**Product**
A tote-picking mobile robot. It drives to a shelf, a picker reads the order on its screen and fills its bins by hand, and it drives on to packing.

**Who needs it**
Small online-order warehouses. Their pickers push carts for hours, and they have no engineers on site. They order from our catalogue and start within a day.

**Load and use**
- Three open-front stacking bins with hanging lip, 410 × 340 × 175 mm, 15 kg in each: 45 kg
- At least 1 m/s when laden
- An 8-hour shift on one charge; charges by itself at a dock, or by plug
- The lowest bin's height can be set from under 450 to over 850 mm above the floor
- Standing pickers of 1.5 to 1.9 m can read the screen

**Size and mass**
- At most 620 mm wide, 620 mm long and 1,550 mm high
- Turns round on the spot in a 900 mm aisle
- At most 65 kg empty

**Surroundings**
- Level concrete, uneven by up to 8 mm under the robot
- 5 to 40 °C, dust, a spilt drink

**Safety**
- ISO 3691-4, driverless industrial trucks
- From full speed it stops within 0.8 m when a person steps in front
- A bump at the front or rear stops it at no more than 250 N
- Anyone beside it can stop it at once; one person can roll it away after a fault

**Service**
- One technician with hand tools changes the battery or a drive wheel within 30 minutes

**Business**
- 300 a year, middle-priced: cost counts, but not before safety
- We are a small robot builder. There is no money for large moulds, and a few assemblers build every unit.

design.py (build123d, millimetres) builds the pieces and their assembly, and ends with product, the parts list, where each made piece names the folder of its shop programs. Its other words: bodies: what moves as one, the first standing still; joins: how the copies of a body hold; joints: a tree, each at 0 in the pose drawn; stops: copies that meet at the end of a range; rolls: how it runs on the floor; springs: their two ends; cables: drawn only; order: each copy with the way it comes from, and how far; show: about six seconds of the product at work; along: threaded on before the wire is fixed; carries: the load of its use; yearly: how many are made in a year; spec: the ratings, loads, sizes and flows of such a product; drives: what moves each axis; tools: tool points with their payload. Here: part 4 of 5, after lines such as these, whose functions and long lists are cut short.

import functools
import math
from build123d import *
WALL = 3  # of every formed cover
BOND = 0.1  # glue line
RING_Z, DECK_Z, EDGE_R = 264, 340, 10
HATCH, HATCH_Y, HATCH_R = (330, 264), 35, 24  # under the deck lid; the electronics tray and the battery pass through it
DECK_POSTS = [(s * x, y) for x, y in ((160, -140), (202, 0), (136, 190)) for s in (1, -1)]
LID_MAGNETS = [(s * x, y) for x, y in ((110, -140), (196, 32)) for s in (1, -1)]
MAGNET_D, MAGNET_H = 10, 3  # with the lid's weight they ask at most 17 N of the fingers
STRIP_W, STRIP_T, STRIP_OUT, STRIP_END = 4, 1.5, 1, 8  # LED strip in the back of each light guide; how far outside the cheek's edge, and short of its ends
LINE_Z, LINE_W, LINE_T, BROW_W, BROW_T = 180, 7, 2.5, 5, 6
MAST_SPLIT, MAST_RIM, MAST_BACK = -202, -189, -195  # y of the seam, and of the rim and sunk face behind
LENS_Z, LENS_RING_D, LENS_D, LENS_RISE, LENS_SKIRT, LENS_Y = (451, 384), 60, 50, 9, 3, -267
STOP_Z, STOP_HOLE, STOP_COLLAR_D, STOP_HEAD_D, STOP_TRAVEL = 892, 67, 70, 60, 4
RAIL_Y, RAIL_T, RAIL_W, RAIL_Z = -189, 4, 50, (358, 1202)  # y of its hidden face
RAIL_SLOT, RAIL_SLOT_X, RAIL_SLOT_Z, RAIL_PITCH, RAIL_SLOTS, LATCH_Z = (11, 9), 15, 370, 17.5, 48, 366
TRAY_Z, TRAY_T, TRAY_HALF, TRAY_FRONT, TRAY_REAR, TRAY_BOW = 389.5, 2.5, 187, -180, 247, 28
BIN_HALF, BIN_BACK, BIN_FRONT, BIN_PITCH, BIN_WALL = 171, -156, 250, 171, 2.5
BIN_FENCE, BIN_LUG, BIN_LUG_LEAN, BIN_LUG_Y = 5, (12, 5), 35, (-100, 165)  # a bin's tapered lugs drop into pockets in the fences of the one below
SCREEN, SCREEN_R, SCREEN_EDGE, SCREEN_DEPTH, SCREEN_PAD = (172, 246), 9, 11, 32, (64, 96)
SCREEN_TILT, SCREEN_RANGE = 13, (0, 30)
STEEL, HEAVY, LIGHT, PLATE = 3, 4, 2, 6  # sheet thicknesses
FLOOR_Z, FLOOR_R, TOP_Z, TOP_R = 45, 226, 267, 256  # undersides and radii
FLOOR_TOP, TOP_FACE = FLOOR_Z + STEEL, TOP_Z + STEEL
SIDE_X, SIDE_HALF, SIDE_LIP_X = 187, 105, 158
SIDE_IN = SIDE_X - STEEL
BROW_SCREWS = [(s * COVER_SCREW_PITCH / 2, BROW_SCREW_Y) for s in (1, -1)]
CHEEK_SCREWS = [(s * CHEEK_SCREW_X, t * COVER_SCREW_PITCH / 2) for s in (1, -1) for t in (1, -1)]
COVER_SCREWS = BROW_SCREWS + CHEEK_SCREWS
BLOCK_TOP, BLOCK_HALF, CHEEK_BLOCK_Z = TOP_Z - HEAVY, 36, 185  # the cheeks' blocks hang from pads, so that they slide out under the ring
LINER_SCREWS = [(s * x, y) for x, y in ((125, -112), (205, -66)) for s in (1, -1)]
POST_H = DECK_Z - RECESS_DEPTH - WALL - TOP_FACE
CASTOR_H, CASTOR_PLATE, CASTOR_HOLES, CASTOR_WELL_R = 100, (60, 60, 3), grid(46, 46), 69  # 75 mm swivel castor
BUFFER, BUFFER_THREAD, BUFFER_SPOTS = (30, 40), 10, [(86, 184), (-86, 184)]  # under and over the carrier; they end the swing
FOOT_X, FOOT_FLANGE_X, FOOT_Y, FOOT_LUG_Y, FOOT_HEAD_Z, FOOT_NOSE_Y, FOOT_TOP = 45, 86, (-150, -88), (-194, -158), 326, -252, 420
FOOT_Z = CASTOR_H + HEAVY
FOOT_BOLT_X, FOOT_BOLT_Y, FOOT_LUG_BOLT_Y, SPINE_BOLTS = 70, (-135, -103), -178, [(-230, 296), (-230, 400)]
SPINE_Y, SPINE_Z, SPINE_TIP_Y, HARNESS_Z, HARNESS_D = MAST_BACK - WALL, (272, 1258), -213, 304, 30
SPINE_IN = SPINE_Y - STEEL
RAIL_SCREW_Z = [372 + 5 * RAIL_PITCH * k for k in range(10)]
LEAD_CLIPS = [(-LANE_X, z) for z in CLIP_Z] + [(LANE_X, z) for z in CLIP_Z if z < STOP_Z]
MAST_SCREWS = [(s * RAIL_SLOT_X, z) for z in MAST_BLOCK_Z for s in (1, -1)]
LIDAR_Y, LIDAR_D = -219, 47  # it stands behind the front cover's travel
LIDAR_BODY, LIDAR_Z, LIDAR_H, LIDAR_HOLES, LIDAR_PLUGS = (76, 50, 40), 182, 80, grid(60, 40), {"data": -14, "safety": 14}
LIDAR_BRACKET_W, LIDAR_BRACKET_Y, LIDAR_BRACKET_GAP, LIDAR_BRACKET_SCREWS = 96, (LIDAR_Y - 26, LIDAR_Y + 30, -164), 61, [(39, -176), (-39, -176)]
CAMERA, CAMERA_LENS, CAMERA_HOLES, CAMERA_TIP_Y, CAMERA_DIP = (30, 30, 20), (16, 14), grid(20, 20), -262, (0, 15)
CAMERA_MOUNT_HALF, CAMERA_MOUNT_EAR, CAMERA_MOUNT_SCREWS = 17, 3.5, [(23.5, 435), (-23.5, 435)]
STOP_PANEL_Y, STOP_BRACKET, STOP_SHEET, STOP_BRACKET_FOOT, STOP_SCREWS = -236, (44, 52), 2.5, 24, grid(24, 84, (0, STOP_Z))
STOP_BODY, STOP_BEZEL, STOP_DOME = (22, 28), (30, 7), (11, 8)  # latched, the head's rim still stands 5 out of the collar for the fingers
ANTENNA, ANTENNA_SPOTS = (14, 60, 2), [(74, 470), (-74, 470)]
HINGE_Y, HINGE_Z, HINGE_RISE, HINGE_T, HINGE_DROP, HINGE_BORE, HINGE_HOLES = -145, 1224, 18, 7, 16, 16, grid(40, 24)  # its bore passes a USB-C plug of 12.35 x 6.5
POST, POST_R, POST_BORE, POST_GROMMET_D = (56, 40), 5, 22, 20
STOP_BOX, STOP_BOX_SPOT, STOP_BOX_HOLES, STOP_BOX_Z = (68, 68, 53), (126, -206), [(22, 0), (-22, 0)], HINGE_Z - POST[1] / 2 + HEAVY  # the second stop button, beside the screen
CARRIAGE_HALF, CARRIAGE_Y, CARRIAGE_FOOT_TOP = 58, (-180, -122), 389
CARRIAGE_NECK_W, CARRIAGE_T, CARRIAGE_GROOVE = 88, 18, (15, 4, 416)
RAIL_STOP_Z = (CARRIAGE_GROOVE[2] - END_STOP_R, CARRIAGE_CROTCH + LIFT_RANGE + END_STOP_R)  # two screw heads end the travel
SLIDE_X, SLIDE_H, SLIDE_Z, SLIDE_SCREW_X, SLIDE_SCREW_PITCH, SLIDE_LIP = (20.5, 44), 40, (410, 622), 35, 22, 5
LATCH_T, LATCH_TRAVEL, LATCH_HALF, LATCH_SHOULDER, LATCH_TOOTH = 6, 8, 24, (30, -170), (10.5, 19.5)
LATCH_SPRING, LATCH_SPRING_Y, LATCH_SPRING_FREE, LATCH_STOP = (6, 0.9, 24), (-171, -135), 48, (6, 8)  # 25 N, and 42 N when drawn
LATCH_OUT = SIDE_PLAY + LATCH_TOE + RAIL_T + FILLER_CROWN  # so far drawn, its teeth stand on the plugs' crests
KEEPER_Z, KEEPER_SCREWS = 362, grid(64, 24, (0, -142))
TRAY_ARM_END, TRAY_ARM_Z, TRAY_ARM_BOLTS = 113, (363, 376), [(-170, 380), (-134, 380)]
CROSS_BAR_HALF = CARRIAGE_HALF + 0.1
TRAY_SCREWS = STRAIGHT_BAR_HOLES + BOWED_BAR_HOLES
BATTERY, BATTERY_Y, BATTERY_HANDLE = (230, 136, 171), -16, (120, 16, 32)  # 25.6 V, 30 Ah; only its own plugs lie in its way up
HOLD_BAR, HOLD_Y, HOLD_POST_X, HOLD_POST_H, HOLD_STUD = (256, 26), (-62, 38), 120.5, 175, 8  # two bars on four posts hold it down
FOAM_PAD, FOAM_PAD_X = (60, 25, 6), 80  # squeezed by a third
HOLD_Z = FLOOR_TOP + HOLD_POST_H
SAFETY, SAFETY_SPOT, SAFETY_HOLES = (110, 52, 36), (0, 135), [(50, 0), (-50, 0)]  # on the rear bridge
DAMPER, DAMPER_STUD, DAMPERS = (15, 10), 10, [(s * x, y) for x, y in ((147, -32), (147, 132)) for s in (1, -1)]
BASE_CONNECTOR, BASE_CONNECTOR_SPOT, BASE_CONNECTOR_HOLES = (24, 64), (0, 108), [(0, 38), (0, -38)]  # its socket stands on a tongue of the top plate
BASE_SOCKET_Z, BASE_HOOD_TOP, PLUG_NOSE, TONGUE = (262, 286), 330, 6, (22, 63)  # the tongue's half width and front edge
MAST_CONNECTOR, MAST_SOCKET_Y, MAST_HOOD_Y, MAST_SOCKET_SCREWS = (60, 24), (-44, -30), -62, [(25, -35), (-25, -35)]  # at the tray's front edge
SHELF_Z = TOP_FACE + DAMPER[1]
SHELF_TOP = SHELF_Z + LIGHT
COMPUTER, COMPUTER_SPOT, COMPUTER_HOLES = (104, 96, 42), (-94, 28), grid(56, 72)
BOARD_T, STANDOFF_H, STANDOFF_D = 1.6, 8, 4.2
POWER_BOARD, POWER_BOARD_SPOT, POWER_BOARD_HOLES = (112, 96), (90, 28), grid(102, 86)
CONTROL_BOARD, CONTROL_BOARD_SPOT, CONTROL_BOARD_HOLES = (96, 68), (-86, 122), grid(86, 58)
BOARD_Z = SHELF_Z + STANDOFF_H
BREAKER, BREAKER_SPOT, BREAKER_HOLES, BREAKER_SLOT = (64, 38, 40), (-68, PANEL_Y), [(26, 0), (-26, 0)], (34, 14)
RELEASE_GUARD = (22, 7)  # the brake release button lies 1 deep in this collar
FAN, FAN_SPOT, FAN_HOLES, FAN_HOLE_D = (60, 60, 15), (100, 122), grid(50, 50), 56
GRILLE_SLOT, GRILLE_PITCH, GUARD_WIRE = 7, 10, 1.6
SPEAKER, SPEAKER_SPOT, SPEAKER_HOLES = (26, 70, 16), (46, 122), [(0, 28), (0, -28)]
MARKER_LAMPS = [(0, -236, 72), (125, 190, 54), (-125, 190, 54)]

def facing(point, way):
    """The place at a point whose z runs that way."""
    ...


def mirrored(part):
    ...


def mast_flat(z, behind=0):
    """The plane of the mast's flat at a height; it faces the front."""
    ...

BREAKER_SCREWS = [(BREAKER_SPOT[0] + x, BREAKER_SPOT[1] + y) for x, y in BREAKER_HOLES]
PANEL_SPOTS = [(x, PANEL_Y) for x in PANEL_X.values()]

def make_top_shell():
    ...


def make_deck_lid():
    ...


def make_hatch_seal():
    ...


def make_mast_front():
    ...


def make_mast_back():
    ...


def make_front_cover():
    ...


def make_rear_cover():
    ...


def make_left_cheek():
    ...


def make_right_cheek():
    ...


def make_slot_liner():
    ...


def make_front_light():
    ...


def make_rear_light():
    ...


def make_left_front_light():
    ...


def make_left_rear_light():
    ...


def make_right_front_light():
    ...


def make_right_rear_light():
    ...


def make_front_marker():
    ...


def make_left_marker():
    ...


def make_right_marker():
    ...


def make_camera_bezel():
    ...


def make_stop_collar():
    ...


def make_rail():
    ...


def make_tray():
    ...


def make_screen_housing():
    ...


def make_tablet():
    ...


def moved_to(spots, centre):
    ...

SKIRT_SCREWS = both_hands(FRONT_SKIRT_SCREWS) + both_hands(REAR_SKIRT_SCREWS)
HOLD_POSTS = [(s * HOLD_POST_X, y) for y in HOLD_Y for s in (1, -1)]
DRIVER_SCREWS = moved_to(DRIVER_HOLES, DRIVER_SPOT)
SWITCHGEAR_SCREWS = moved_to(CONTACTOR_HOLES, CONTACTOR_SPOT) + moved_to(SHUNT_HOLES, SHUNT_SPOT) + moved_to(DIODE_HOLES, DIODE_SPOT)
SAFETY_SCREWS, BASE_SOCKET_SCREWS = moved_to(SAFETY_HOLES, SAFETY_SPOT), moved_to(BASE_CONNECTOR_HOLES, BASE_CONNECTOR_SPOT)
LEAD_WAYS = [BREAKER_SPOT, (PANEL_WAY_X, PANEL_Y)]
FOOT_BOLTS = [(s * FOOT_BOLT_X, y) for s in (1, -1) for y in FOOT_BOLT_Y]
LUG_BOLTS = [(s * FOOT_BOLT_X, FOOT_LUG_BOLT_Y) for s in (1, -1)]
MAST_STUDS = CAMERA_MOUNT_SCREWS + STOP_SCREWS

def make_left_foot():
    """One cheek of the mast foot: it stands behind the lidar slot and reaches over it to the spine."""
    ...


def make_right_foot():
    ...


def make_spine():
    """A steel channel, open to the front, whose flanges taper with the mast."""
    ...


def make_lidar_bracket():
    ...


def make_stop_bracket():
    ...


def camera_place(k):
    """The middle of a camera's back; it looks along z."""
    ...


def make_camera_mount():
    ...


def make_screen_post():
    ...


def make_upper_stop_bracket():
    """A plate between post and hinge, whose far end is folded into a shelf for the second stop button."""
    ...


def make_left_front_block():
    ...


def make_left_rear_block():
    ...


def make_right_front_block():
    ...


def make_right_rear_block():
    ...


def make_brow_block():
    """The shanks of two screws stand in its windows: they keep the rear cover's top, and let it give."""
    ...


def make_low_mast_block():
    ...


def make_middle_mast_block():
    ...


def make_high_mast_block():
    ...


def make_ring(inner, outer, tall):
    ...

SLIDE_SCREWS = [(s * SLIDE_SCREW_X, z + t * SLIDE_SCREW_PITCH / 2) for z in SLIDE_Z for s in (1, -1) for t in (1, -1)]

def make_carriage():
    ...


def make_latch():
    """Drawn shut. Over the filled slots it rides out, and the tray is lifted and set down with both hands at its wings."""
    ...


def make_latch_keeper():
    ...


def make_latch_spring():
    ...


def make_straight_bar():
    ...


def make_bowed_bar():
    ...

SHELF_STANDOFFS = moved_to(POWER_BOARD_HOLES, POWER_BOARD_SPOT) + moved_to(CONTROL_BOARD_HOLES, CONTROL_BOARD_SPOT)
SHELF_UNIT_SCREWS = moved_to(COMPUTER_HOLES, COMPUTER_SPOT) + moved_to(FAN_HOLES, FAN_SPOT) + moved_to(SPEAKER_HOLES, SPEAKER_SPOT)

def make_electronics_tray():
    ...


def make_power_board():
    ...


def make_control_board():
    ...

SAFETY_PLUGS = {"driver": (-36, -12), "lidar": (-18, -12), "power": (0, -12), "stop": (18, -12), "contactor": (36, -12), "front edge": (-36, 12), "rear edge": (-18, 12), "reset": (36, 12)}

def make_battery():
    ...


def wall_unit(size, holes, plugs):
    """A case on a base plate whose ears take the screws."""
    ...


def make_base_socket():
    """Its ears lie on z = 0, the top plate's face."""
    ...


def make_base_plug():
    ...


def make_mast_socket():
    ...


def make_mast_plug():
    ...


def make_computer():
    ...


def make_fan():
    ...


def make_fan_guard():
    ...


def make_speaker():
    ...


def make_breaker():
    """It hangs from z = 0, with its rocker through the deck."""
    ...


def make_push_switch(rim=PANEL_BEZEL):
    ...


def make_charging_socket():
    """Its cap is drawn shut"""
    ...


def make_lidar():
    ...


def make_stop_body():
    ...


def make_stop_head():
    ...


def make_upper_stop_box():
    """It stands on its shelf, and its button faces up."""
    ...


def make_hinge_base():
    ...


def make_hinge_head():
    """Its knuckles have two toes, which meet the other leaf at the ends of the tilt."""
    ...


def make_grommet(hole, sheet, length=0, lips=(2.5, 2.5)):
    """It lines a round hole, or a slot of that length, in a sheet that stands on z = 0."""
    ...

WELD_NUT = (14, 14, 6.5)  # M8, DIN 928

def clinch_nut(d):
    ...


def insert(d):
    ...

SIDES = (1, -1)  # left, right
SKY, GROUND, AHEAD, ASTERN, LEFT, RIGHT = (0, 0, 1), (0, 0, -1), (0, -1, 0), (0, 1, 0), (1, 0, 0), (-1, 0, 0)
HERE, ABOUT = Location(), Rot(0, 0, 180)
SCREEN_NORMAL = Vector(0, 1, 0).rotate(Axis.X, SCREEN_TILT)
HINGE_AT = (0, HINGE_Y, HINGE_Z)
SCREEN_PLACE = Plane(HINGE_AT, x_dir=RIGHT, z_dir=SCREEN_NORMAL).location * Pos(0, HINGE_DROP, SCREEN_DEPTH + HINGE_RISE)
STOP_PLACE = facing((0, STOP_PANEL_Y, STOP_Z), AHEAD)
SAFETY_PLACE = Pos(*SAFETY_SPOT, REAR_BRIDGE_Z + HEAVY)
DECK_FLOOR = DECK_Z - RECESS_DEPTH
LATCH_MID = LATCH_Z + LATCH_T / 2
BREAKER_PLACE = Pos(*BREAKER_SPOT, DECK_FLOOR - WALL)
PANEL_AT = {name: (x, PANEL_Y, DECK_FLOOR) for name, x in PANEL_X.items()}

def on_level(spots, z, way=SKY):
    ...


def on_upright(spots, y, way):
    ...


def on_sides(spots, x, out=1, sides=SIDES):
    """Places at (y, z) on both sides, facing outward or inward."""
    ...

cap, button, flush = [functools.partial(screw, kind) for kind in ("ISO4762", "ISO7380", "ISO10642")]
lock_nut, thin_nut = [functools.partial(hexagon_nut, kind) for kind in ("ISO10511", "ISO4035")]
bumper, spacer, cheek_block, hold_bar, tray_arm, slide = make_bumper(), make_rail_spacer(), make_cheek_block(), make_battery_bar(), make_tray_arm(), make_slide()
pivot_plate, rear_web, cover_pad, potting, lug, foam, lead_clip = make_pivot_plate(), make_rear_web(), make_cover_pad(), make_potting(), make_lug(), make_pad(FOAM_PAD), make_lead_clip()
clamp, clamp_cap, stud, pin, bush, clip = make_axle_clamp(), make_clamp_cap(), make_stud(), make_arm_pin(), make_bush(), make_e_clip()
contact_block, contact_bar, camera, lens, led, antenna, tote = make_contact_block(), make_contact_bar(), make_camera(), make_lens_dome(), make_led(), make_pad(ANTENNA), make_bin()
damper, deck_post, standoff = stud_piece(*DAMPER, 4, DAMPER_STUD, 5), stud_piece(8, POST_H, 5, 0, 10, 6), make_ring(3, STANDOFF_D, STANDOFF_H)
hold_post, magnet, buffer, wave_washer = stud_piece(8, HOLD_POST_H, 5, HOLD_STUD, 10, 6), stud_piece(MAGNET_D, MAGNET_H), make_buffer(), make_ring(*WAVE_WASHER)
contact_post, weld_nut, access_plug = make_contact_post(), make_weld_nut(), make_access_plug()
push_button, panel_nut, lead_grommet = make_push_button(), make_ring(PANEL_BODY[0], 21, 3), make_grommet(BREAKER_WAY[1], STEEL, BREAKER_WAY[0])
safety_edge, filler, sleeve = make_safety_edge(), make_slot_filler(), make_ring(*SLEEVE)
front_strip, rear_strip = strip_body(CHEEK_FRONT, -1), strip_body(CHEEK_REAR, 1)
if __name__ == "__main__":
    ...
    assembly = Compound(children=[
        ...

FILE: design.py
        *[place * clinch_nut(4) for place in on_sides(DRIVER_SCREWS, SIDE_X, 1, [-1]) + on_sides(SWITCHGEAR_SCREWS, SIDE_X, 1, [1])],  # Wall nut
        *[place * cap(4, 8) for place in on_sides(DRIVER_SCREWS, SIDE_IN - 3, -1, [-1]) + on_sides(SWITCHGEAR_SCREWS, SIDE_IN - 3, -1, [1])],  # Wall screw
        SAFETY_PLACE * wall_unit(SAFETY, SAFETY_HOLES, SAFETY_PLUGS.values()),  # Safety controller-1
        *[SAFETY_PLACE * spot * cap(4, 8) for spot in on_level(SAFETY_HOLES, 3)],  # Safety controller screw
        Pos(0, BATTERY_Y, FLOOR_TOP) * make_battery(),  # Battery-1
        *[place * hold_post for place in on_level(HOLD_POSTS, FLOOR_TOP)],  # Battery post
        *[place * clinch_nut(5) for place in on_level(HOLD_POSTS, FLOOR_Z, GROUND)],  # Post nut
        *[Pos(0, y, HOLD_Z) * hold_bar for y in HOLD_Y],  # Battery bar
        *[facing((s * FOAM_PAD_X, y, HOLD_Z), GROUND) * foam for y in HOLD_Y for s in SIDES],  # Foam pad
        *[place * button(5, 10) for place in on_level(HOLD_POSTS, HOLD_Z + STEEL)],  # Bar screw
        # electronics
        *[place * damper for place in on_level(DAMPERS, TOP_FACE)],  # Damper
        *[place * lock_nut(4) for place in on_level(DAMPERS, TOP_Z, GROUND)],  # Damper nut
        Pos(0, 0, SHELF_Z) * make_electronics_tray(),  # Electronics tray-1
        *[place * button(4, 6) for place in on_level(DAMPERS, SHELF_TOP)],  # Damper screw
        *[place * standoff for place in on_level(SHELF_STANDOFFS, SHELF_Z)],  # Standoff
        Pos(*POWER_BOARD_SPOT, BOARD_Z) * make_power_board(),  # Power board-1
        Pos(*CONTROL_BOARD_SPOT, BOARD_Z) * make_control_board(),  # Control board-1
        *[place * button(3, 6) for place in on_level(SHELF_STANDOFFS, BOARD_Z + BOARD_T)],  # Board screw
        Pos(*COMPUTER_SPOT, SHELF_TOP) * make_computer(),  # Computer-1
        Pos(*FAN_SPOT, SHELF_TOP) * make_fan(),  # Fan-1
        Pos(*FAN_SPOT, SHELF_TOP + FAN[2]) * make_fan_guard(),  # Finger guard-1
        *[place * button(4, 8) for place in on_level(moved_to(FAN_HOLES, FAN_SPOT), SHELF_TOP + FAN[2] + GUARD_WIRE)],  # Guard screw
        Pos(*SPEAKER_SPOT, SHELF_TOP) * make_speaker(),  # Speaker-1
        *[place * button(4, 8) for place in on_level(SHELF_UNIT_SCREWS + MAST_SOCKET_SCREWS, SHELF_Z, GROUND) + on_level(BREAKER_SCREWS, DECK_FLOOR)],  # Unit screw
        Pos(*BASE_CONNECTOR_SPOT, TOP_FACE) * make_base_socket(),  # Base socket-1
        *[place * button(3, 6) for place in on_level(BASE_SOCKET_SCREWS, TOP_FACE + 3)],  # Base socket screw
        Pos(*BASE_CONNECTOR_SPOT, BASE_SOCKET_Z[1]) * make_base_plug(),  # Base plug-1
        Pos(0, 0, SHELF_TOP) * make_mast_socket(),  # Mast socket-1
        Pos(0, 0, SHELF_TOP) * make_mast_plug(),  # Mast plug-1
        # switches in the deck
        BREAKER_PLACE * make_breaker(),  # Main breaker-1
        *[Pos(*spot, TOP_Z) * Rot(0, 0, 90) * lead_grommet for spot in LEAD_WAYS],  # Breaker grommet
        Pos(PANEL_AT["reset"]) * make_push_switch(),  # Reset switch-1
        Pos(PANEL_AT["reset"]) * push_button,  # Reset button-1
        Pos(PANEL_AT["release"]) * make_push_switch(RELEASE_GUARD),  # Brake release switch-1
        Pos(PANEL_AT["release"]) * push_button,  # Brake release button-1
        Pos(PANEL_AT["socket"]) * make_charging_socket(),  # Charging socket-1
        *[place * panel_nut for place in on_level(PANEL_SPOTS, DECK_FLOOR - WALL, GROUND)],  # Panel nut
        # lidar
        HERE * make_lidar_bracket(),  # Lidar bracket-1
        Pos(0, LIDAR_Y, LIDAR_Z) * make_lidar(),  # Lidar-1
        *[place * cap(3, 8) for place in on_level(moved_to(LIDAR_HOLES, (0, LIDAR_Y)), LIDAR_Z - LIGHT, GROUND)],  # Lidar screw
        *[place * cap(4, 6) for place in on_level(LIDAR_BRACKET_SCREWS, FOOT_Z + LIGHT)],  # Lidar bracket screw
        # mast
        HERE * make_left_foot(),  # Left mast foot-1
        HERE * make_right_foot(),  # Right mast foot-1
        *[place * cap(8, 16) for place in on_level(FOOT_BOLTS, FOOT_Z + HEAVY)],  # Foot screw
        *[place * weld_nut for place in on_level(FOOT_BOLTS, CASTOR_H, GROUND)],  # Weld nut
        *[place * cap(8, 20) for place in on_sides(SPINE_BOLTS, FOOT_X + HEAVY)],  # Foot bolt
        *[place * lock_nut(8) for place in on_sides(SPINE_BOLTS, FOOT_X - STEEL, -1)],  # Foot nut
        *[place * clinch_nut(6) for place in on_level(LUG_BOLTS, TOP_Z, GROUND)],  # Lug nut
        *[place * cap(6, 12) for place in on_level(LUG_BOLTS, TOP_FACE + HEAVY)],  # Lug screw
        HERE * make_spine(),  # Spine-1
        *[place * stud for place in on_upright(MAST_STUDS, SPINE_Y, AHEAD)],  # Stud
        *[place * lead_clip for place in on_upright(LEAD_CLIPS, SPINE_IN - BOND, AHEAD)],  # Lead clip
        facing((0, SPINE_Y, HARNESS_Z), AHEAD) * make_grommet(HARNESS_D, STEEL),  # Spine grommet-1
        facing((0, SPINE_Y, HINGE_Z), AHEAD) * make_grommet(POST_GROMMET_D, STEEL, lips=(0.5, 2.5)),  # Wall grommet-1
        HERE * make_mast_back(),  # Mast back-1
        *[place * antenna for place in on_upright(ANTENNA_SPOTS, SPINE_Y - BOND, AHEAD)],  # Antenna
        *[facing((0, SPINE_Y, z), ASTERN) * spacer for z in RAIL_SCREW_Z],  # Rail spacer
        HERE * make_rail(),  # Rail-1
        *[Pos(s * RAIL_SLOT_X, 0, RAIL_SLOT_Z) * filler for s in SIDES],  # Slot filler
        *[facing((0, SPINE_IN, z), AHEAD) * clinch_nut(5) for z in RAIL_SCREW_Z],  # Rail nut
        *[facing((0, RAIL_Y + RAIL_T, z), ASTERN) * flush(5, 20) for z in RAIL_SCREW_Z],  # Rail screw
        *[facing((0, RAIL_Y + RAIL_T, z), ASTERN) * cap(8, 8) for z in RAIL_STOP_Z],  # End stop screw
        *[facing((0, RAIL_Y, z), AHEAD) * thin_nut(8) for z in RAIL_STOP_Z],  # End stop nut
        HERE * make_camera_mount(),  # Camera mount-1

        *[camera_place(k).location * camera for k in (0, 1)],  # Camera
        *[camera_place(k).location * spot * cap(3, 8) for k in (0, 1) for spot in on_level(CAMERA_HOLES, -3, GROUND)],  # Camera screw
        *[place * lock_nut(4) for place in on_upright(CAMERA_MOUNT_SCREWS, SPINE_IN - CAMERA_MOUNT_EAR, AHEAD)],  # Camera mount nut
        HERE * make_stop_bracket(),  # Button bracket-1
        *[place * lock_nut(4) for place in on_upright(STOP_SCREWS, SPINE_IN - STOP_SHEET, AHEAD)],  # Button bracket nut
        STOP_PLACE * make_stop_body(),  # Stop switch-1
        STOP_PLACE * make_stop_head(),  # Stop button-1
        STOP_PLACE * Pos(0, 0, -STOP_SHEET - 4) * make_ring(STOP_BODY[0], 28, 4),  # Stop switch nut-1
        HERE * make_mast_front(),  # Mast front-1
        HERE * make_low_mast_block(),  # Low mast block-1
        HERE * make_middle_mast_block(),  # Middle mast block-1
        HERE * make_high_mast_block(),  # High mast block-1
        *[place * insert(4) for place in on_upright(MAST_SCREWS, SPINE_IN, ASTERN)],  # Mast insert
        *[place * button(4, 12) for place in on_upright(MAST_SCREWS, MAST_BACK, ASTERN)],  # Mast screw
        HERE * make_camera_bezel(),  # Camera bezel-1
        *[facing((0, LENS_Y, z), AHEAD) * lens for z in LENS_Z],  # Lens dome
        mast_flat(STOP_Z).location * make_stop_collar(),  # Button collar-1
        # screen
        facing((0, SPINE_Y, HINGE_Z), ASTERN) * make_screen_post(),  # Screen post-1
        HERE * make_upper_stop_bracket(),  # Upper stop bracket-1
        Pos(*STOP_BOX_SPOT, STOP_BOX_Z) * make_upper_stop_box(),  # Upper stop box-1
        Pos(*STOP_BOX_SPOT, STOP_BOX_Z + STOP_BOX[2]) * make_stop_head(),  # Upper stop button-1
        *[place * button(4, 8) for place in on_level(moved_to(STOP_BOX_HOLES, STOP_BOX_SPOT), STOP_BOX_Z - HEAVY, GROUND)],  # Upper stop screw
        facing(HINGE_AT, ASTERN) * make_hinge_base(),  # Hinge base-1
        facing(HINGE_AT, tuple(-SCREEN_NORMAL)) * make_hinge_head(),  # Hinge head-1
        *[place * button(4, 45) for place in on_upright(moved_to(HINGE_HOLES, (0, HINGE_Z)), SPINE_IN, AHEAD)],  # Post screw
        SCREEN_PLACE * make_screen_housing(),  # Screen housing-1
        *[SCREEN_PLACE * spot * button(4, 10) for spot in on_level(moved_to(HINGE_HOLES, (0, -HINGE_DROP)), 4 - SCREEN_DEPTH)],  # Housing screw
        SCREEN_PLACE * make_tablet(),  # Touch screen-1
        # carriage and tray
        HERE * make_carriage(),  # Carriage-1
        *[Pos(0, 0, z) * Rot(0, turn, 0) * slide for z in SLIDE_Z for turn in (0, 180)],  # Slide
        *[place * flush(5, 30) for place in on_upright(SLIDE_SCREWS, CARRIAGE_Y[0] + CARRIAGE_T, ASTERN)],  # Slide screw
        Pos(0, LATCH_OUT, 0) * make_latch(),  # Latch-1
        facing((0, LATCH_SPRING_Y[0] + LATCH_OUT, LATCH_MID), ASTERN) * make_latch_spring(),  # Latch spring-1
        HERE * make_latch_keeper(),  # Latch keeper-1
        *[place * button(4, 16) for place in on_level(KEEPER_SCREWS, KEEPER_Z, GROUND)],  # Keeper screw
        *[Pos(x, 0, 0) * tray_arm for x in (CROSS_BAR_HALF, -CROSS_BAR_HALF - HEAVY)],  # Tray arm
        Pos(0, 0, TRAY_Z - HEAVY) * make_straight_bar(),  # Straight cross bar-1
        Pos(0, 0, TRAY_Z - HEAVY) * make_bowed_bar(),  # Bowed cross bar-1
        *[place * sleeve for place in on_sides(TRAY_ARM_BOLTS, CROSS_BAR_HALF + HEAVY - 0.3, -1)],  # Shear sleeve
        *[place * button(6, 20) for place in on_sides(TRAY_ARM_BOLTS, CROSS_BAR_HALF + HEAVY)],  # Tray arm screw
        Pos(0, 0, TRAY_Z) * make_tray(),  # Tray-1
        *[place * flush(3, 6) for place in on_level(TRAY_SCREWS, TRAY_Z + TRAY_T)],  # Tray screw
        Pos(0, 0, TRAY_Z + TRAY_T) * tote,  # Low bin-1
        Pos(0, 0, TRAY_Z + TRAY_T + BIN_PITCH) * tote,  # Middle bin-1
        Pos(0, 0, TRAY_Z + TRAY_T + 2 * BIN_PITCH) * tote,  # Top bin-1
        # covers of the base
        HERE * make_slot_liner(),  # Slot liner-1
        *[place * button(3, 6) for place in on_level(LINER_SCREWS, RING_Z, GROUND)],  # Liner screw
        HERE * make_front_cover(),  # Front cover-1
        HERE * make_rear_cover(),  # Rear cover-1
        HERE * make_left_front_block(),  # Left front block-1
        HERE * make_right_front_block(),  # Right front block-1
        HERE * make_left_rear_block(),  # Left rear block-1
        HERE * make_right_rear_block(),  # Right rear block-1
        *[place * insert(5) for place in on_level(SKIRT_SCREWS, FLOOR_TOP, GROUND)],  # Skirt insert
        *[place * button(5, 10) for place in on_level(SKIRT_SCREWS, FLOOR_Z, GROUND)],  # Skirt screw
        HERE * make_brow_block(),  # Brow block-1
        HERE * make_left_cheek(),  # Left cheek-1
        HERE * make_right_cheek(),  # Right cheek-1
        *[place * cheek_block for place in (HERE, ABOUT)],  # Cheek block
        *[place * insert(5) for place in on_level(CHEEK_SCREWS, BLOCK_TOP)],  # Cover insert
        *[place * clinch_nut(5) for place in on_level(BROW_SCREWS, TOP_Z, GROUND)],  # Brow nut
        *[place * button(5, 16) for place in on_level(COVER_SCREWS, TOP_FACE)],  # Cover screw
        HERE * make_front_light(),  # Front light line-1
        HERE * make_rear_light(),  # Rear light line-1
        HERE * make_left_front_light(),  # Left front light line-1
        HERE * make_left_rear_light(),  # Left rear light line-1
        HERE * make_right_front_light(),  # Right front light line-1
        HERE * make_right_rear_light(),  # Right rear light line-1
        HERE * front_strip,  # Left front LED strip-1
        HERE * rear_strip,  # Left rear LED strip-1
        HERE * mirrored(front_strip),  # Right front LED strip-1
        HERE * mirrored(rear_strip),  # Right rear LED strip-1
        HERE * make_front_marker(),  # Front marker-1
        HERE * make_left_marker(),  # Left marker-1
        HERE * make_right_marker(),  # Right marker-1
        *[facing((x, y - math.copysign(1, y), z), (0, math.copysign(1, y), 0)) * led for x, y, z in MARKER_LAMPS],  # Marker lamp
        *[place * deck_post for place in on_level(DECK_POSTS, TOP_FACE)],  # Deck post
        *[place * button(5, 10) for place in on_level(DECK_POSTS, TOP_Z, GROUND)],  # Deck post screw
        HERE * make_top_shell(),  # Top shell-1
        *[place * button(5, 10) for place in on_level(DECK_POSTS, DECK_FLOOR)],  # Deck screw
        *[place * magnet for place in on_level(LID_MAGNETS, DECK_FLOOR)],  # Lid magnet
        *[place * access_plug for place in on_level(COVER_SCREWS, DECK_FLOOR)],  # Access plug
        Pos(0, HATCH_Y, DECK_FLOOR) * make_hatch_seal(),  # Hatch seal-1
        Pos(0, 0, DECK_FLOOR + MAGNET_H) * make_deck_lid(),  # Deck lid-1
    ])


# ---- The product
SILVER, GRAPHITE, BLACK, OPAL = "#c4c6cc paint", "#383c44 paint", "#17181b paint", "#eaf8ff plastic"
MILD, STRONG, ALLOY, SHEET_ALLOY, ACETAL = "mild steel S235", "structural steel S355", "aluminium 6061-T6", "aluminium 5052-H32", "acetal (POM)"
PITCH = {3: 0.5, 4: 0.7, 5: 0.8, 6: 1, 8: 1.25, 16: 1, 22: 1}
MADE = {  # material and finish, and the pieces that have them
    ("ABS", SILVER): ["Top shell", "Mast front", "Mast back", "Left cheek", "Right cheek"],
    ("ABS", GRAPHITE): ["Front cover", "Rear cover"],
    ("ABS", "#17181b plastic"): ["Slot liner"],
    ("resin", BLACK): ["Screen housing", "Camera bezel", "Button collar"],
    ("PA12", OPAL): ["Front marker", "Left marker", "Right marker", "Left front light line", "Left rear light line", "Right front light line", "Right rear light line"],
    ("PA12", "dark grey plastic"): ["Left front block", "Right front block", "Left rear block", "Right rear block", "Brow block", "Cheek block", "Low mast block", "Middle mast block", "High mast block", "Camera mount", "Contact block"],
    ("PA12", "#c4c6cc plastic"): ["Slot filler"],
    ("acrylic", "#0c0e14 plastic"): ["Lens dome"],
    ("rubber NR", "black rubber"): ["Tyre"],
    (MILD, BLACK): ["Chassis", "Front bridge", "Rear bridge", "Front wall", "Cross wall", "Rear web", "Pivot plate", "Top plate", "Cover pad", "Lidar bracket", "Button bracket", "Battery bar"],
    (STRONG, BLACK): ["Left swing arm", "Right swing arm", "Swing tube", "Castor carrier", "Bumper beam", "Left mast foot", "Right mast foot", "Spine", "Upper stop bracket", "Tray arm", "Straight cross bar", "Bowed cross bar"],
    (STRONG, "blackened steel"): ["Rail", "Latch"],
    (MILD, SILVER): ["Deck lid"],
    ("alloy steel 42CrMo4", "blackened steel"): ["Axle"],
    ("steel C45", "blackened steel"): ["Arm pin"],
    ("spring steel", "zinc steel"): ["Latch spring"],
    (ALLOY, "aluminium"): ["Stator carrier", "Axle clamp", "Clamp cap", "Latch keeper", "Rail spacer"],
    (ALLOY, "black anodised aluminium"): ["Hub", "Hub cover", "Carriage", "Screen post"],
    (SHEET_ALLOY, "#2c2f36 paint"): ["Tray"],
    (SHEET_ALLOY, "aluminium"): ["Electronics tray"],
    (ACETAL, "black plastic"): ["Slide"],
    ("copper", "nickel"): ["Charging contact"],
    ("brass C360", "nickel"): ["Contact post"],
    ("FR4", "green plastic"): ["Power board", "Control board"]}
STANDARD = {  # every screw without a lock nut is fitted with thread locker, except in plastic
    "ISO4762 M3x8": ["Lidar screw", "Camera screw"], "ISO4762 M3x10": ["Hub screw", "Wheel socket screw"], "ISO4762 M4x6": ["Lidar bracket screw"], "ISO4762 M4x8": ["Wall screw", "Safety controller screw"],
    "ISO4762 M5x8": ["Top plate screw"], "ISO4762 M6x12": ["Castor screw", "Lug screw"],
    "ISO4762 M8x8": ["End stop screw"], "ISO4762 M8x16": ["Foot screw"], "ISO4762 M8x20": ["Foot bolt"], "ISO4762 M6x30": ["Cap screw"],
    "ISO7380 M3x6": ["Board screw", "Liner screw", "Base socket screw"], "ISO7380 M4x6": ["Damper screw"], "ISO7380 M4x8": ["Contact block screw", "Unit screw", "Guard screw", "Upper stop screw"], "ISO7380 M4x10": ["Housing screw"],
    "ISO7380 M4x12": ["Mast screw"], "ISO7380 M4x16": ["Keeper screw"], "ISO7380 M4x30": ["Brake screw"], "ISO7380 M4x45": ["Post screw"], "ISO7380 M5x10": ["Skirt screw", "Bar screw", "Deck screw", "Deck post screw"],
    "ISO7380 M5x16": ["Cover screw"], "ISO7380 M6x12": ["Bumper screw", "Buffer screw"], "ISO7380 M6x20": ["Tray arm screw"],
    "ISO10642 M3x6": ["Tray screw"], "ISO10642 M4x25": ["Contact screw"], "ISO10642 M5x20": ["Rail screw"], "ISO10642 M5x30": ["Slide screw"], "ISO10642 M6x16": ["Clamp screw"],
    "ISO10511 M4": ["Terminal nut", "Damper nut", "Camera mount nut", "Button bracket nut"], "ISO10511 M8": ["Foot nut"], "ISO4035 M8": ["End stop nut"],
    "CLINCH M4": ["Wall nut"], "CLINCH M5": ["Top plate nut", "Rail nut", "Post nut", "Brow nut"], "CLINCH M6": ["Clinch nut", "Castor nut", "Lug nut"], "STUD M4x12": ["Stud"], "STANDOFF M3x8": ["Standoff"],
    "INSERT M4x6": ["Contact insert", "Mast insert"], "INSERT M5x8": ["Skirt insert", "Cover insert"],
    "BEARING 6003": ["Bearing inner ring", "Bearing outer ring"], "DIN6799 8": ["Pin clip"], "MAGNET 10x3": ["Lid magnet"], "LED 5": ["Marker lamp"]}
MOTOR = "frameless outer-rotor hub motor, 24 V 200 W, 7 N m, with Hall sensors and thermistor"
BRAKE = "spring-applied disc brake, 24 V 12 W, 4.5 N m"
ENCODER = "magnetic ring encoder, 5 V, 4096 counts"
CASTOR = "swivel castor, 75 mm polyurethane wheel, 100 kg"
HINGE = "friction torque hinge, 2.5 N m, 30 degrees, hollow"
STOP = "emergency stop button, 22 mm, short one-piece body 28 deep with flat terminals, two normally closed contacts, 24 V 3 A"
STOP_STATION = "emergency stop button in a closed box 68 x 68 x 53, two normally closed contacts, 24 V 3 A"
RESET, RELEASE = "sealed push button, 16 mm, 24 V 2 A", "sealed momentary push button with guard collar, 16 mm, 24 V 3 A"
BASE_PAIR, MAST_PAIR = "keyed latching connector pair, 40 poles of 5 A", "keyed latching hybrid connector pair, with three USB, one Ethernet and two coaxial contacts"
# These three bend, and are cut to length; each is drawn to the shape of what it is bonded to
FRONT_LINE, REAR_LINE = [f"opal PVC LED light line {wide} x {thick}, 12 V 5 W per metre" for wide, thick in ((LINE_W, LINE_T), (BROW_W, BROW_T))]
LED_STRIP = f"self-adhesive LED strip {STRIP_W} x {STRIP_T}, 12 V 5 W per metre"
BIN = "open-front stacking bin with hanging lip, 410 x 340 x 175"


def unit(name, finish, material, grams, threads=()):
    return {"bought": name, "finish": finish, "material": material, "grams": grams, **({"threads": list(threads)} if threads else {})}


def threaded(spots, d, z0, z1, male=False):
    return [{"male": male, "d": d, "pitch": PITCH[d], "from": [x, y, z0], "to": [x, y, z1]} for x, y in spots]


CENTRE = [(0, 0)]
UNITS = {
    "Stator": unit(MOTOR, "copper", "steel", 900),
    "Rotor ring": unit(MOTOR, "zinc steel", "steel", 380),
    "Shaft seal": unit("radial shaft seal 17 x 30 x 7, NBR", "black rubber", "rubber NBR", 6),
    "Wave washer": unit("wave spring washer 17.2 x 22, 1.6 high when free", "blackened steel", "spring steel", 1),
    "Weld nut": unit("square weld nut M8, DIN 928", "blackened steel", "steel", 7, threaded(CENTRE, 8, 0, WELD_NUT[2])),
    "Encoder ring": unit(ENCODER, "dark grey plastic", "ferrite", 9),
    "Encoder head": unit(ENCODER, "black plastic", "plastic", 4),
    "Brake": unit(BRAKE, "zinc steel", "steel", 800),
    "Brake disc": unit(BRAKE, "brown plastic", "friction lining", 30),
    "Castor plate": unit(CASTOR, "zinc steel", "steel", 160),
    "Castor fork": unit(CASTOR, "zinc steel", "steel", 190),
    "Castor wheel": unit(CASTOR, "#202124 plastic", "polyurethane", 120),
    "Arm bush": unit("flanged plain bush 10 x 12 x 7, iglidur G", "grey plastic", "plastic", 1),
    "Buffer": unit("rubber buffer 30 x 40, M6 female thread", "black rubber", "rubber NR", 38, threaded(CENTRE, 6, 0, BUFFER_THREAD)),
    "Shear sleeve": unit("slotted spring pin ISO 13337, 8 x 10", "blackened steel", "spring steel", 1.3),
    "Safety edge": unit("self-adhesive pressure-sensitive safety edge 18 x 8, 370 long, switching within 1.5 mm and 25 N, with 8k2 end resistor", "black rubber", "rubber EPDM", 45),
    "Wheel plug": unit("keyed hub motor plug, 13 across, three poles of 30 A and eight for signals", "black plastic", "plastic", 5),
    "Wheel socket": unit("keyed blind-mate flange socket, three poles of 30 A and eight for signals", "black plastic", "plastic", 12),
    "Base socket": unit(BASE_PAIR, "black plastic", "plastic", 40),
    "Base plug": unit(BASE_PAIR, "grey plastic", "plastic", 50),
    "Mast socket": unit(MAST_PAIR, "black plastic", "plastic", 25, threaded(MAST_SOCKET_SCREWS, 4, 0, 8)),
    "Mast plug": unit(MAST_PAIR, "grey plastic", "plastic", 25),
    "Damper": unit("rubber mount 15 x 10, M4 stud and thread", "black rubber", "rubber NR", 5, threaded(CENTRE, 4, 0, -DAMPER_STUD, True) + threaded(CENTRE, 4, DAMPER[1], DAMPER[1] - 5)),
    "Deck post": unit("hexagon spacer M5 x 60, female at both ends", "zinc steel", "steel", 23, threaded(CENTRE, 5, 0, 10) + threaded(CENTRE, 5, POST_H, POST_H - 10)),
    "Battery post": unit("hexagon spacer M5 x 175, male and female", "zinc steel", "steel", 75, threaded(CENTRE, 5, 0, -HOLD_STUD, True) + threaded(CENTRE, 5, HOLD_POST_H, HOLD_POST_H - 10)),
    "Foam pad": unit("self-adhesive EPDM foam pad 60 x 25 x 6", "black rubber", "foam", 1),
    "Potting": unit("polyurethane potting resin", "black plastic", "polyurethane", 1),
    "Ring terminal": unit("ring terminal M4, 4 mm2", "nickel", "copper", 2),
    "Lead clip": unit("self-adhesive clip for 3.5 mm", "white plastic", "PA6", 1),
    "Wall grommet": unit("push-in grommet for a 20 mm hole", "black rubber", "rubber EPDM", 1),
    "Spine grommet": unit("grommet for a 30 mm hole", "black rubber", "rubber EPDM", 2),
    "Breaker grommet": unit("oblong grommet 68 x 32", "black rubber", "rubber EPDM", 4),
    "Hatch seal": unit("self-adhesive extra soft EPDM foam seal 6 x 4.5, cut to length", "black rubber", "foam", 3),
    "Access plug": unit("blanking plug for a 12 mm hole", "black rubber", "rubber EPDM", 1),
    "Battery": unit("lithium iron phosphate battery 25.6 V 30 Ah, with handle, protection board and thermistor", "#24427a plastic", "plastic", 6900),
    "Motor driver": unit("dual brushless servo driver, 24 V, 2 x 15 A, 30 A peak, CAN, safe torque off", "aluminium", "aluminium", 450),
    "Contactor": unit("DC contactor 24 V 80 A, coil 24 V 3 W, with mirror contact and 100 ohm precharge resistor", "black plastic", "plastic", 240),
    "Brake chopper": unit("brake chopper with resistor, 31 V clamp, 50 W", "aluminium", "aluminium", 110),
    "Charging diode": unit("ideal diode module with two inputs and a common minus, 36 V 30 A", "aluminium", "aluminium", 70),
    "Safety controller": unit("two-channel safety controller, 24 V 2 W, PL e, with relay outputs, timed stop, two edge inputs, monitored reset and contactor feedback", "#e0b81c plastic", "plastic", 190),
    "Main breaker": unit("sealed main switch and three-pole circuit breaker, 32 V, 50 A, 25 A and 6 A", "black plastic", "plastic", 170, threaded(BREAKER_HOLES, 4, 0, -8)),
    "Reset switch": unit(RESET, "black plastic", "plastic", 8, threaded(CENTRE, 16, 0, -12, True)),
    "Reset button": unit(RESET, "#2456b0 plastic", "plastic", 2),
    "Brake release switch": unit(RELEASE, "black plastic", "plastic", 8, threaded(CENTRE, 16, 0, -12, True)),
    "Brake release button": unit(RELEASE, "#e0b81c plastic", "plastic", 2),
    "Charging socket": unit("sealed two-pole panel socket with cap, 16 mm, 36 V 7 A", "black plastic", "plastic", 12, threaded(CENTRE, 16, 0, -12, True)),
    "Panel nut": unit("ring nut M16 x 1", "black plastic", "plastic", 1, threaded(CENTRE, 16, 0, 3)),
    "Computer": unit("navigation computer 24 V 12 W, with WLAN and amplifier", "#30343a paint", "aluminium", 560, threaded(COMPUTER_HOLES, 4, 0, 8)),
    "Fan": unit("fan 60 x 15, 12 V 1.2 W", "black plastic", "plastic", 35, threaded(FAN_HOLES, 4, 0, FAN[2])),
    "Finger guard": unit("wire finger guard, 60 mm", "chrome", "steel", 8),
    "Speaker": unit("loudspeaker in a box, 8 ohm 3 W", "black plastic", "plastic", 30, threaded(SPEAKER_HOLES, 4, 0, 8)),
    "Antenna": unit("self-adhesive WLAN antenna", "black plastic", "plastic", 3),
    "Lidar": unit("2D safety lidar, 270 degrees, 24 V 4 W, with two OSSD outputs and Ethernet", "#101114 plastic", "aluminium", 320, threaded(LIDAR_HOLES, 3, 0, 8)),
    "Camera": unit("USB camera with lens, 5 V 1 W", "black plastic", "aluminium", 35, threaded(CAMERA_HOLES, 3, 0, 8)),
    "Stop switch": unit(STOP, "black plastic", "plastic", 25, threaded(CENTRE, 22, 0, -12, True)),
    "Stop button": unit(STOP, "#c01818 plastic", "plastic", 25),
    "Stop switch nut": unit("ring nut M22 x 1", "black plastic", "plastic", 2, threaded(CENTRE, 22, 0, 4)),
    "Upper stop box": unit(STOP_STATION, "#e0b81c plastic", "plastic", 170, threaded(STOP_BOX_HOLES, 4, 0, 8)),
    "Upper stop button": unit(STOP_STATION, "#c01818 plastic", "plastic", 25),
    "Hinge base": unit(HINGE, "#17181b paint", "zinc", 75, threaded(HINGE_HOLES, 4, -HINGE_RISE, HINGE_T - HINGE_RISE)),
    "Hinge head": unit(HINGE, "#17181b paint", "zinc", 80, threaded(HINGE_HOLES, 4, -HINGE_RISE, HINGE_T - HINGE_RISE)),
    "Touch screen": unit("10.1 inch touch screen, USB-C, 5 V 7 W", "#0b1016 plastic", "glass", 480),
    "Low bin": unit(BIN, "#34373e plastic", "PP", 850),
    "Middle bin": unit(BIN, "#62666f plastic", "PP", 850),
    "Top bin": unit(BIN, "#9da1ab plastic", "PP", 850),
    "Front light line": unit(FRONT_LINE, OPAL, "PVC", 14),
    "Rear light line": unit(REAR_LINE, OPAL, "PVC", 20),
    **{f"{side} {end} LED strip": unit(LED_STRIP, OPAL, "silicone", 2) for side in ("Left", "Right") for end in ("front", "rear")}}


def copies(name, last, first=1):
    return [f"{name}-{k}" for k in range(first, last + 1)]


def nth(k, *names):
    return [f"{name}-{k}" for name in names]


def share(name, k, count):
    """The k-th lot of so many copies."""
    return copies(name, k * count, (k - 1) * count + 1)


def joined(some, other, how):
    return [[one, other, how] for one in some]


def put(some, way=None, travel=40):
    some = [some] if isinstance(some, str) else some
    return {"put": some, "from": list(way), "travel": travel} if way else {"put": some}


def put_by(some, *path):
    return {"put": [some] if isinstance(some, str) else some, "path": [list(move) for move in path]}


def group(name, first, *steps):
    return {"group": name, "steps": [put(first), *steps]}


def wheel_copies(k):
    return nth(k, "Hub", "Hub cover", "Tyre", "Rotor ring", "Encoder ring", "Shaft seal", "Brake disc") + share("Bearing outer ring", k, 2) + share("Hub screw", k, 6)


def axle_copies(k):
    """What a drive has that doesn't turn."""
    return (nth(k, "Axle", "Potting", "Wheel plug", "Wheel socket", "Stator carrier", "Stator", "Encoder head", "Wave washer", "Brake", "Axle clamp", "Clamp cap")
            + share("Bearing inner ring", k, 2) + share("Brake screw", k, 3) + share("Clamp screw", k, 4) + share("Cap screw", k, 2) + share("Wheel socket screw", k, 2))


def drive_joins(k):
    hub, cover, axle, carrier = nth(k, "Hub", "Hub cover", "Axle", "Stator carrier")
    return [[carrier, axle, "press"], *joined(nth(k, "Stator", "Encoder head"), carrier, "glue"), *joined(nth(k, "Tyre", "Rotor ring"), hub, "glue"),
            [f"Encoder ring-{k}", cover, "glue"], [f"Shaft seal-{k}", cover, "press"],
            [f"Bearing inner ring-{2 * k - 1}", axle, "press"],  # a push fit with retaining compound, against the collar; this bearing locates the wheel
            *joined(nth(k, "Potting", "Wheel plug"), axle, "glue"),
            [f"Bearing outer ring-{2 * k - 1}", cover, "press"], [f"Bearing outer ring-{2 * k}", hub, "press"]]


def drive_steps(k, out, inward):
    return [
        group(f"hub {k}", f"Hub-{k}", put(nth(2 * k, "Bearing inner ring", "Bearing outer ring"), inward), put(f"Rotor ring-{k}", inward), put(f"Tyre-{k}", inward)),
        group(f"hub cover {k}", f"Hub cover-{k}", put(nth(2 * k - 1, "Bearing inner ring", "Bearing outer ring"), out), put(f"Shaft seal-{k}", inward), put(f"Encoder ring-{k}", out)),
        group(f"drive {k}", f"Axle-{k}", put(f"Stator carrier-{k}", out), put(f"Stator-{k}", inward, 120), put(f"Encoder head-{k}", inward, 100),
              {**put(f"Potting-{k}"), "in_place": "poured"}, put(f"Wheel plug-{k}", inward), put(f"@hub cover {k}", inward, 120), put(f"Wave washer-{k}", out), put(f"@hub {k}", out), put(share("Hub screw", k, 6), inward)),
        group(f"clamp {k}", f"Axle clamp-{k}", put(f"Wheel socket-{k}", inward), put(share("Wheel socket screw", k, 2), inward)),
        put_by(f"@clamp {k}", [40 * inward[0], 0, 0], [0, 0, 230]), put(share("Clamp screw", k, 4), out),
        put(nth(k, "Brake", "Brake disc"), out), put(share("Brake screw", k, 3), out),
        # a worn wheel comes out again with only its cheek off: the cap's screws are reached from below, and its plug leaves the socket with it
        put(f"@drive {k}", out, 120), put(f"Clamp cap-{k}", GROUND), put(share("Cap screw", k, 2), GROUND)]


def castor(k):
    return nth(k, "Castor plate", "Castor fork", "Castor wheel")


def cheek_steps(k, side, out, inward):
    return [
        group(f"cheek block {k}", f"Cheek block-{k}", put(share("Cover insert", k, 2), SKY)),
        group(f"cheek {k}", f"{side} cheek-1", put(f"@cheek block {k}", inward),
              *(put([f"{side} {end} {name}-1" for end in ("front", "rear")], inward) for name in ("light line", "LED strip"))),
        put(f"@cheek {k}", out, 80), put(share("Cover screw", k + 1, 2), SKY, 80)]


SKIRT_BLOCKS = ["Left front block", "Right front block", "Left rear block", "Right rear block"]
MAST_BLOCKS = ["Low mast block", "Middle mast block", "High mast block"]
MARKERS = ["Front marker", "Left marker", "Right marker"]
ORDER = [
    put("Chassis-1"), put(copies("Wall nut", 4), RIGHT, 20), put(copies("Wall nut", 10, 5), LEFT, 20),
    put(copies("Top plate nut", 6) + copies("Post nut", 4), GROUND, 20), group("front bridge", "Front bridge-1", put(copies("Weld nut", 4), GROUND, 60), put(share("Castor nut", 1, 4), SKY)),
    put_by("Front wall-1", [0, 0, 4], [0, -180, 0]), put_by("Cross wall-1", [0, 0, 4], [0, 180, 0]), put_by(copies("Pivot plate", 2), [0, 0, 4], [0, 180, 0]),
    put("@front bridge", SKY, 230), put("Rear bridge-1", SKY, 230), put_by(copies("Rear web", 2), [0, 0, 4], [0, 130, 0]),
    # swing frame and castors
    group("castor carrier", "Castor carrier-1", put(share("Castor nut", 2, 4), SKY)),
    group("swing frame", "Swing tube-1", put("Left swing arm-1", LEFT), put("Right swing arm-1", RIGHT), put("@castor carrier", GROUND), put("Arm bush-1", LEFT), put("Arm bush-2", RIGHT)),
    put_by("@swing frame", [0, 0, 30], [0, -440, 0]), put("Arm pin-1", LEFT), put("Arm pin-2", RIGHT), put(copies("Pin clip", 4), AHEAD, 12),
    put(copies("Buffer", 4), ASTERN, 70), put(share("Buffer screw", 1, 2), GROUND), put(share("Buffer screw", 2, 2), SKY),
    put(castor(1), GROUND, 70), put(castor(2), GROUND, 70), put(copies("Castor screw", 8), GROUND, 100),
    # drives
    *drive_steps(1, LEFT, RIGHT), *drive_steps(2, RIGHT, LEFT),
    # bumpers
    *(group(f"bumper {k}", f"Bumper beam-{k}", put(share("Clinch nut", 2 * k - 1, 2), sides[0], 20), put(share("Clinch nut", 2 * k, 2), sides[1], 20), put(f"Safety edge-{k}", way, 90))
      for k, way, sides in ((1, AHEAD, (RIGHT, LEFT)), (2, ASTERN, (LEFT, RIGHT)))),
    put("@bumper 1", AHEAD, 200), put("@bumper 2", ASTERN, 200), *(put_by(share("Bumper screw", k, 4), [-60 * s, 0, 0], [0, 0, 130]) for k, s in enumerate(SIDES, 1)),
    # supply
    *(step for k in (1, 2) for step in (
        group(f"contact {k}", f"Contact block-{k}", put(share("Contact insert", k, 2), SKY), put(f"Charging contact-{k}", GROUND), put(f"Contact post-{k}", SKY), put(f"Contact screw-{k}", GROUND)),
        put(f"@contact {k}", GROUND))),
    put(copies("Contact block screw", 4), SKY), put(copies("Ring terminal", 2), SKY), put(copies("Terminal nut", 2), SKY),
    put_by("Motor driver-1", [40, 0, 0], [0, 0, 120]), put(share("Wall screw", 1, 4), LEFT),
    put_by(["Contactor-1", "Brake chopper-1", "Charging diode-1"], [-40, 0, 0], [0, 0, 120]), put(copies("Wall screw", 10, 5), RIGHT),
    put("Safety controller-1", SKY, 120), put(copies("Safety controller screw", 2), SKY),
    put(copies("Battery post", 4), SKY, 230),
    # with the front cover off, a hexagon key reaches the lidar's screws, and it comes out by the front
    group("lidar", "Lidar bracket-1", put("Lidar-1", SKY), put(copies("Lidar screw", 4), GROUND, 12)), put("@lidar", SKY, 170), put(copies("Lidar bracket screw", 2), SKY),
    # top plate, mast foot and top shell
    group("top plate", "Top plate-1", put(copies("Cover pad", 2), GROUND), put(copies("Lug nut", 2) + copies("Brow nut", 2), GROUND), put(["Base socket-1", *copies("Breaker grommet", 2), *copies("Damper", 4), *copies("Deck post", 6)], SKY),
          put(copies("Base socket screw", 2), SKY), put(copies("Damper nut", 4) + copies("Deck post screw", 6), GROUND), put("Slot liner-1", GROUND, 60), put(copies("Liner screw", 4), GROUND)),
    put("@top plate", SKY, 60), put(copies("Top plate screw", 6), SKY),
    put_by("Left mast foot-1", [-15, 0, 0], [0, 0, 240]), put_by("Right mast foot-1", [15, 0, 0], [0, 0, 330]), put(copies("Foot screw", 4) + copies("Lug screw", 2), SKY),
    group("spine", "Spine-1", put(copies("Stud", 6), ASTERN), put(["Spine grommet-1", "Wall grommet-1", *copies("Rail nut", 10), *copies("Lead clip", len(LEAD_CLIPS))], AHEAD, 60)), put("@spine", AHEAD, 70),
    put(share("Foot bolt", 1, 2), LEFT), put(share("Foot bolt", 2, 2), RIGHT), put(share("Foot nut", 1, 2), RIGHT, 14), put(share("Foot nut", 2, 2), LEFT, 14),
    group("top shell", "Top shell-1", put("Main breaker-1", GROUND, 80), put([*copies("Unit screw", 14, 13), "Charging socket-1"], SKY),
          *(put(nth(1, f"{name} switch", f"{name} button"), SKY) for name in ("Reset", "Brake release")), put(copies("Panel nut", 3), GROUND, 80)),
    put_by("@top shell", [0, 0, 100], [0, 500, 0]), put(copies("Deck screw", 6), SKY), put([*copies("Lid magnet", 4), "Hatch seal-1"], SKY),
    # all that follows comes off again with the top shell in place: battery and electronics by the hatch
    put("Battery-1", SKY, 300), *(step for k in (1, 2) for step in (group(f"bar {k}", f"Battery bar-{k}", put(share("Foam pad", k, 2), GROUND)), put(f"@bar {k}", SKY, 140))),
    put(copies("Bar screw", 4), SKY),
    group("electronics", "Electronics tray-1", put(copies("Standoff", 8), GROUND), put(["Mast socket-1", "Computer-1", "Fan-1", "Speaker-1"], SKY), put(copies("Unit screw", 12), GROUND),
          put("Finger guard-1", SKY), put(copies("Guard screw", 4), SKY), put(["Power board-1", "Control board-1"], SKY), put(copies("Board screw", 8), SKY)),
    put("@electronics", SKY, 110), put(copies("Damper screw", 4), SKY), put("Base plug-1", SKY, 60), put_by("Mast plug-1", [0, -12, 0], [0, 0, 70]),
    # covers of the base
    *(group(name.lower(), f"{name}-1", put(share("Skirt insert", k, 2), GROUND)) for k, name in enumerate(SKIRT_BLOCKS, 1)),
    group("front cover", "Front cover-1", put("@left front block", ASTERN, 120), put("@right front block", ASTERN, 120), put("Front marker-1", ASTERN), put("Marker lamp-1", ASTERN), put("Front light line-1", AHEAD, 200)),
    group("rear cover", "Rear cover-1", put(nth(1, *MARKERS[1:]), AHEAD), put(copies("Marker lamp", 3, 2), AHEAD),
          put("@left rear block", AHEAD, 120), put("@right rear block", AHEAD, 120), put("Brow block-1", AHEAD), put("Rear light line-1", ASTERN, 150)),
    put("@front cover", AHEAD, 200), put("@rear cover", ASTERN, 200), put(copies("Skirt screw", 8), GROUND), put(share("Cover screw", 1, 2), SKY, 80),
    *cheek_steps(1, "Left", LEFT, RIGHT), *cheek_steps(2, "Right", RIGHT, LEFT), put(copies("Access plug", 6), SKY), put("Deck lid-1", SKY),
    # mast
    group("mast back", "Mast back-1", put(copies("Antenna", 2), AHEAD)), put("@mast back", ASTERN, 500), put(copies("Rail spacer", 10), ASTERN),
    group("latch", "Latch keeper-1", put("Latch-1", SKY), put("Latch spring-1", SKY)),
    group("carriage", "Carriage-1", put("@latch", GROUND), put(copies("Keeper screw", 4), GROUND)),
    group("rail", "Rail-1", put(copies("End stop screw", 2), ASTERN), put(copies("End stop nut", 2), AHEAD), put(copies("Slot filler", 2), AHEAD)),
    put("@rail", ASTERN, 500), put(copies("Rail screw", 10), ASTERN),
    put("@carriage", ASTERN, 500), put_by(["Slide-1", "Slide-3"], [40, 0, 0], [0, 100, 0]), put_by(["Slide-2", "Slide-4"], [-40, 0, 0], [0, 100, 0]), put(copies("Slide screw", 8), ASTERN, 60),
    group("cameras", "Camera mount-1", *(step for k in (1, 2) for step in (put(f"Camera-{k}", tuple(camera_place(k - 1).z_dir)), put(share("Camera screw", k, 4), tuple(-camera_place(k - 1).z_dir))))),
    put("@cameras", AHEAD, 90), put(copies("Camera mount nut", 2), AHEAD, 80),
    group("stop", "Button bracket-1", put(["Stop switch-1", "Stop button-1"], AHEAD), put("Stop switch nut-1", ASTERN)), put("@stop", AHEAD, 60), put(copies("Button bracket nut", 4), AHEAD, 20),
    put("Screen post-1", ASTERN),
    group("upper stop", "Upper stop bracket-1", put(["Upper stop box-1", "Upper stop button-1"], SKY), put(copies("Upper stop screw", 2), GROUND)), put("@upper stop", ASTERN),
    put(["Hinge base-1", "Hinge head-1"], ASTERN), put(copies("Post screw", 4), AHEAD, 60),
    *(group(name.lower(), f"{name}-1", put(share("Mast insert", k, 2), ASTERN)) for k, name in enumerate(MAST_BLOCKS, 1)),

    group("mast front", "Mast front-1", *(put(f"@{name.lower()}", ASTERN, 70) for name in MAST_BLOCKS), put("Camera bezel-1", ASTERN, 80), put([*copies("Lens dome", 2), "Button collar-1"], AHEAD)),
    put("@mast front", AHEAD, 100), put(copies("Mast screw", 6), ASTERN),
    # screen, tray and bins
    put("Screen housing-1", tuple(SCREEN_NORMAL)), put(copies("Housing screw", 4), tuple(SCREEN_NORMAL)), put("Touch screen-1", tuple(SCREEN_NORMAL)),
    group("tray bracket", "Straight cross bar-1", put("Tray arm-1", LEFT), put("Tray arm-2", RIGHT), put("Bowed cross bar-1", SKY)),
    put("@tray bracket", ASTERN, 460), *(put(share(name, k, 2), way) for name in ("Shear sleeve", "Tray arm screw") for k, way in ((1, LEFT), (2, RIGHT))),
    put("Tray-1", ASTERN, 460), put(copies("Tray screw", 6), SKY),
    *(put_by(f"{name} bin-1", [0, 0, 20], [0, 460, 0]) for name in ("Low", "Middle", "Top"))]

JOINS = [
    *joined(nth(1, "Front bridge", "Rear bridge", "Front wall", "Cross wall") + copies("Rear web", 2) + copies("Pivot plate", 2), "Chassis-1", "weld"),
    ["Front bridge-1", "Front wall-1", "weld"], *([f"Pivot plate-{k}", other, "weld"] for k in (1, 2) for other in ("Cross wall-1", f"Rear web-{k}")), *joined(copies("Weld nut", 4), "Front bridge-1", "weld"),
    *joined(["Cross wall-1", *copies("Rear web", 2)], "Rear bridge-1", "weld"), *joined(copies("Cover pad", 2), "Top plate-1", "weld"),
    *joined(nth(1, "Left swing arm", "Right swing arm", "Castor carrier"), "Swing tube-1", "weld"),
    *joined(copies("Wall nut", 10) + copies("Top plate nut", 6) + copies("Post nut", 4), "Chassis-1", "press"), *joined(copies("Lug nut", 2) + copies("Brow nut", 2), "Top plate-1", "press"),
    *joined(share("Castor nut", 1, 4), "Front bridge-1", "press"), *joined(share("Castor nut", 2, 4), "Castor carrier-1", "press"), *joined(copies("Rail nut", 10) + copies("Stud", 6), "Spine-1", "press"),
    *drive_joins(1), *drive_joins(2),
    ["Arm bush-1", "Left swing arm-1", "press"], ["Arm bush-2", "Right swing arm-1", "press"],
    *(join for k in (1, 2) for join in joined(share("Clinch nut", k, 4), f"Bumper beam-{k}", "press")), *joined(copies("Shear sleeve", 4), "Carriage-1", "press"),
    *joined(copies("Slot filler", 2), "Rail-1", "glue"),
    *(join for k in (1, 2) for join in joined(share("Contact insert", k, 2), f"Contact block-{k}", "press")),
    *joined(copies("Standoff", 8), "Electronics tray-1", "press"),
    *(join for k, name in enumerate(SKIRT_BLOCKS, 1) for join in joined(share("Skirt insert", k, 2), f"{name}-1", "press")),
    *(join for k, name in enumerate(MAST_BLOCKS, 1) for join in joined(share("Mast insert", k, 2), f"{name}-1", "press")),
    *(join for k in (1, 2) for join in joined(share("Cover insert", k, 2), f"Cheek block-{k}", "press")),
    *joined(nth(1, *SKIRT_BLOCKS[:2], "Front marker", "Front light line"), "Front cover-1", "glue"),
    *joined(nth(1, *SKIRT_BLOCKS[2:], *MARKERS[1:], "Brow block", "Rear light line"), "Rear cover-1", "glue"),
    *([f"Marker lamp-{k}", f"{name}-1", "glue"] for k, name in enumerate(MARKERS, 1)),
    *(join for k, side in ((1, "Left"), (2, "Right")) for join in joined([f"Cheek block-{k}", f"{side} front light line-1", f"{side} rear light line-1"], f"{side} cheek-1", "glue")),
    *joined(copies("Lid magnet", 4), "Top shell-1", "glue"), *joined(copies("Lid magnet", 4), "Deck lid-1", "magnet"),
    *joined(nth(1, *MAST_BLOCKS, "Camera bezel", "Button collar"), "Mast front-1", "glue"), *joined(copies("Lens dome", 2), "Camera bezel-1", "glue"),
    # these are held by adhesive tape
    *joined(copies("Antenna", 2), "Mast back-1", "glue"), ["Touch screen-1", "Screen housing-1", "glue"], *joined(copies("Lead clip", len(LEAD_CLIPS)), "Spine-1", "glue"),
    *(join for k in (1, 2) for join in joined(share("Foam pad", k, 2), f"Battery bar-{k}", "glue")), ["Hatch seal-1", "Top shell-1", "glue"],
    *([f"Safety edge-{k}", f"Bumper beam-{k}", "glue"] for k in (1, 2)),
    *([f"{side} {end} LED strip-1", f"{side} {end} light line-1", "glue"] for side in ("Left", "Right") for end in ("front", "rear")),
    *(join for bar in ("Straight cross bar-1", "Bowed cross bar-1") for join in joined(copies("Tray arm", 2), bar, "weld")),
    ["Low bin-1", "Tray-1", "rests"]]

TOOL_POINT = [0, (BIN_BACK + BIN_FRONT) / 2, TRAY_Z + TRAY_T]
PAYLOAD = 45  # kg: 15 in each bin
BIN_WAY, BIN_LIFT = tuple(Vector(SKY).rotate(Axis.X, -BIN_LUG_LEAN)), 300  # the upper bins are lifted off before the tray goes high
TILT_RANGE = [tilt - SCREEN_TILT for tilt in SCREEN_RANGE]
LATCH_RANGE, WORK_HEIGHT = [-LATCH_OUT, LATCH_TRAVEL - LATCH_OUT], 10 * RAIL_PITCH  # the latch shuts only above the filled slots


def hinge(name, on, moves, at, axis, **more):
    return {"name": name, "type": "hinge", "on": on, "moves": moves, "at": list(at), "axis": list(axis), **more}
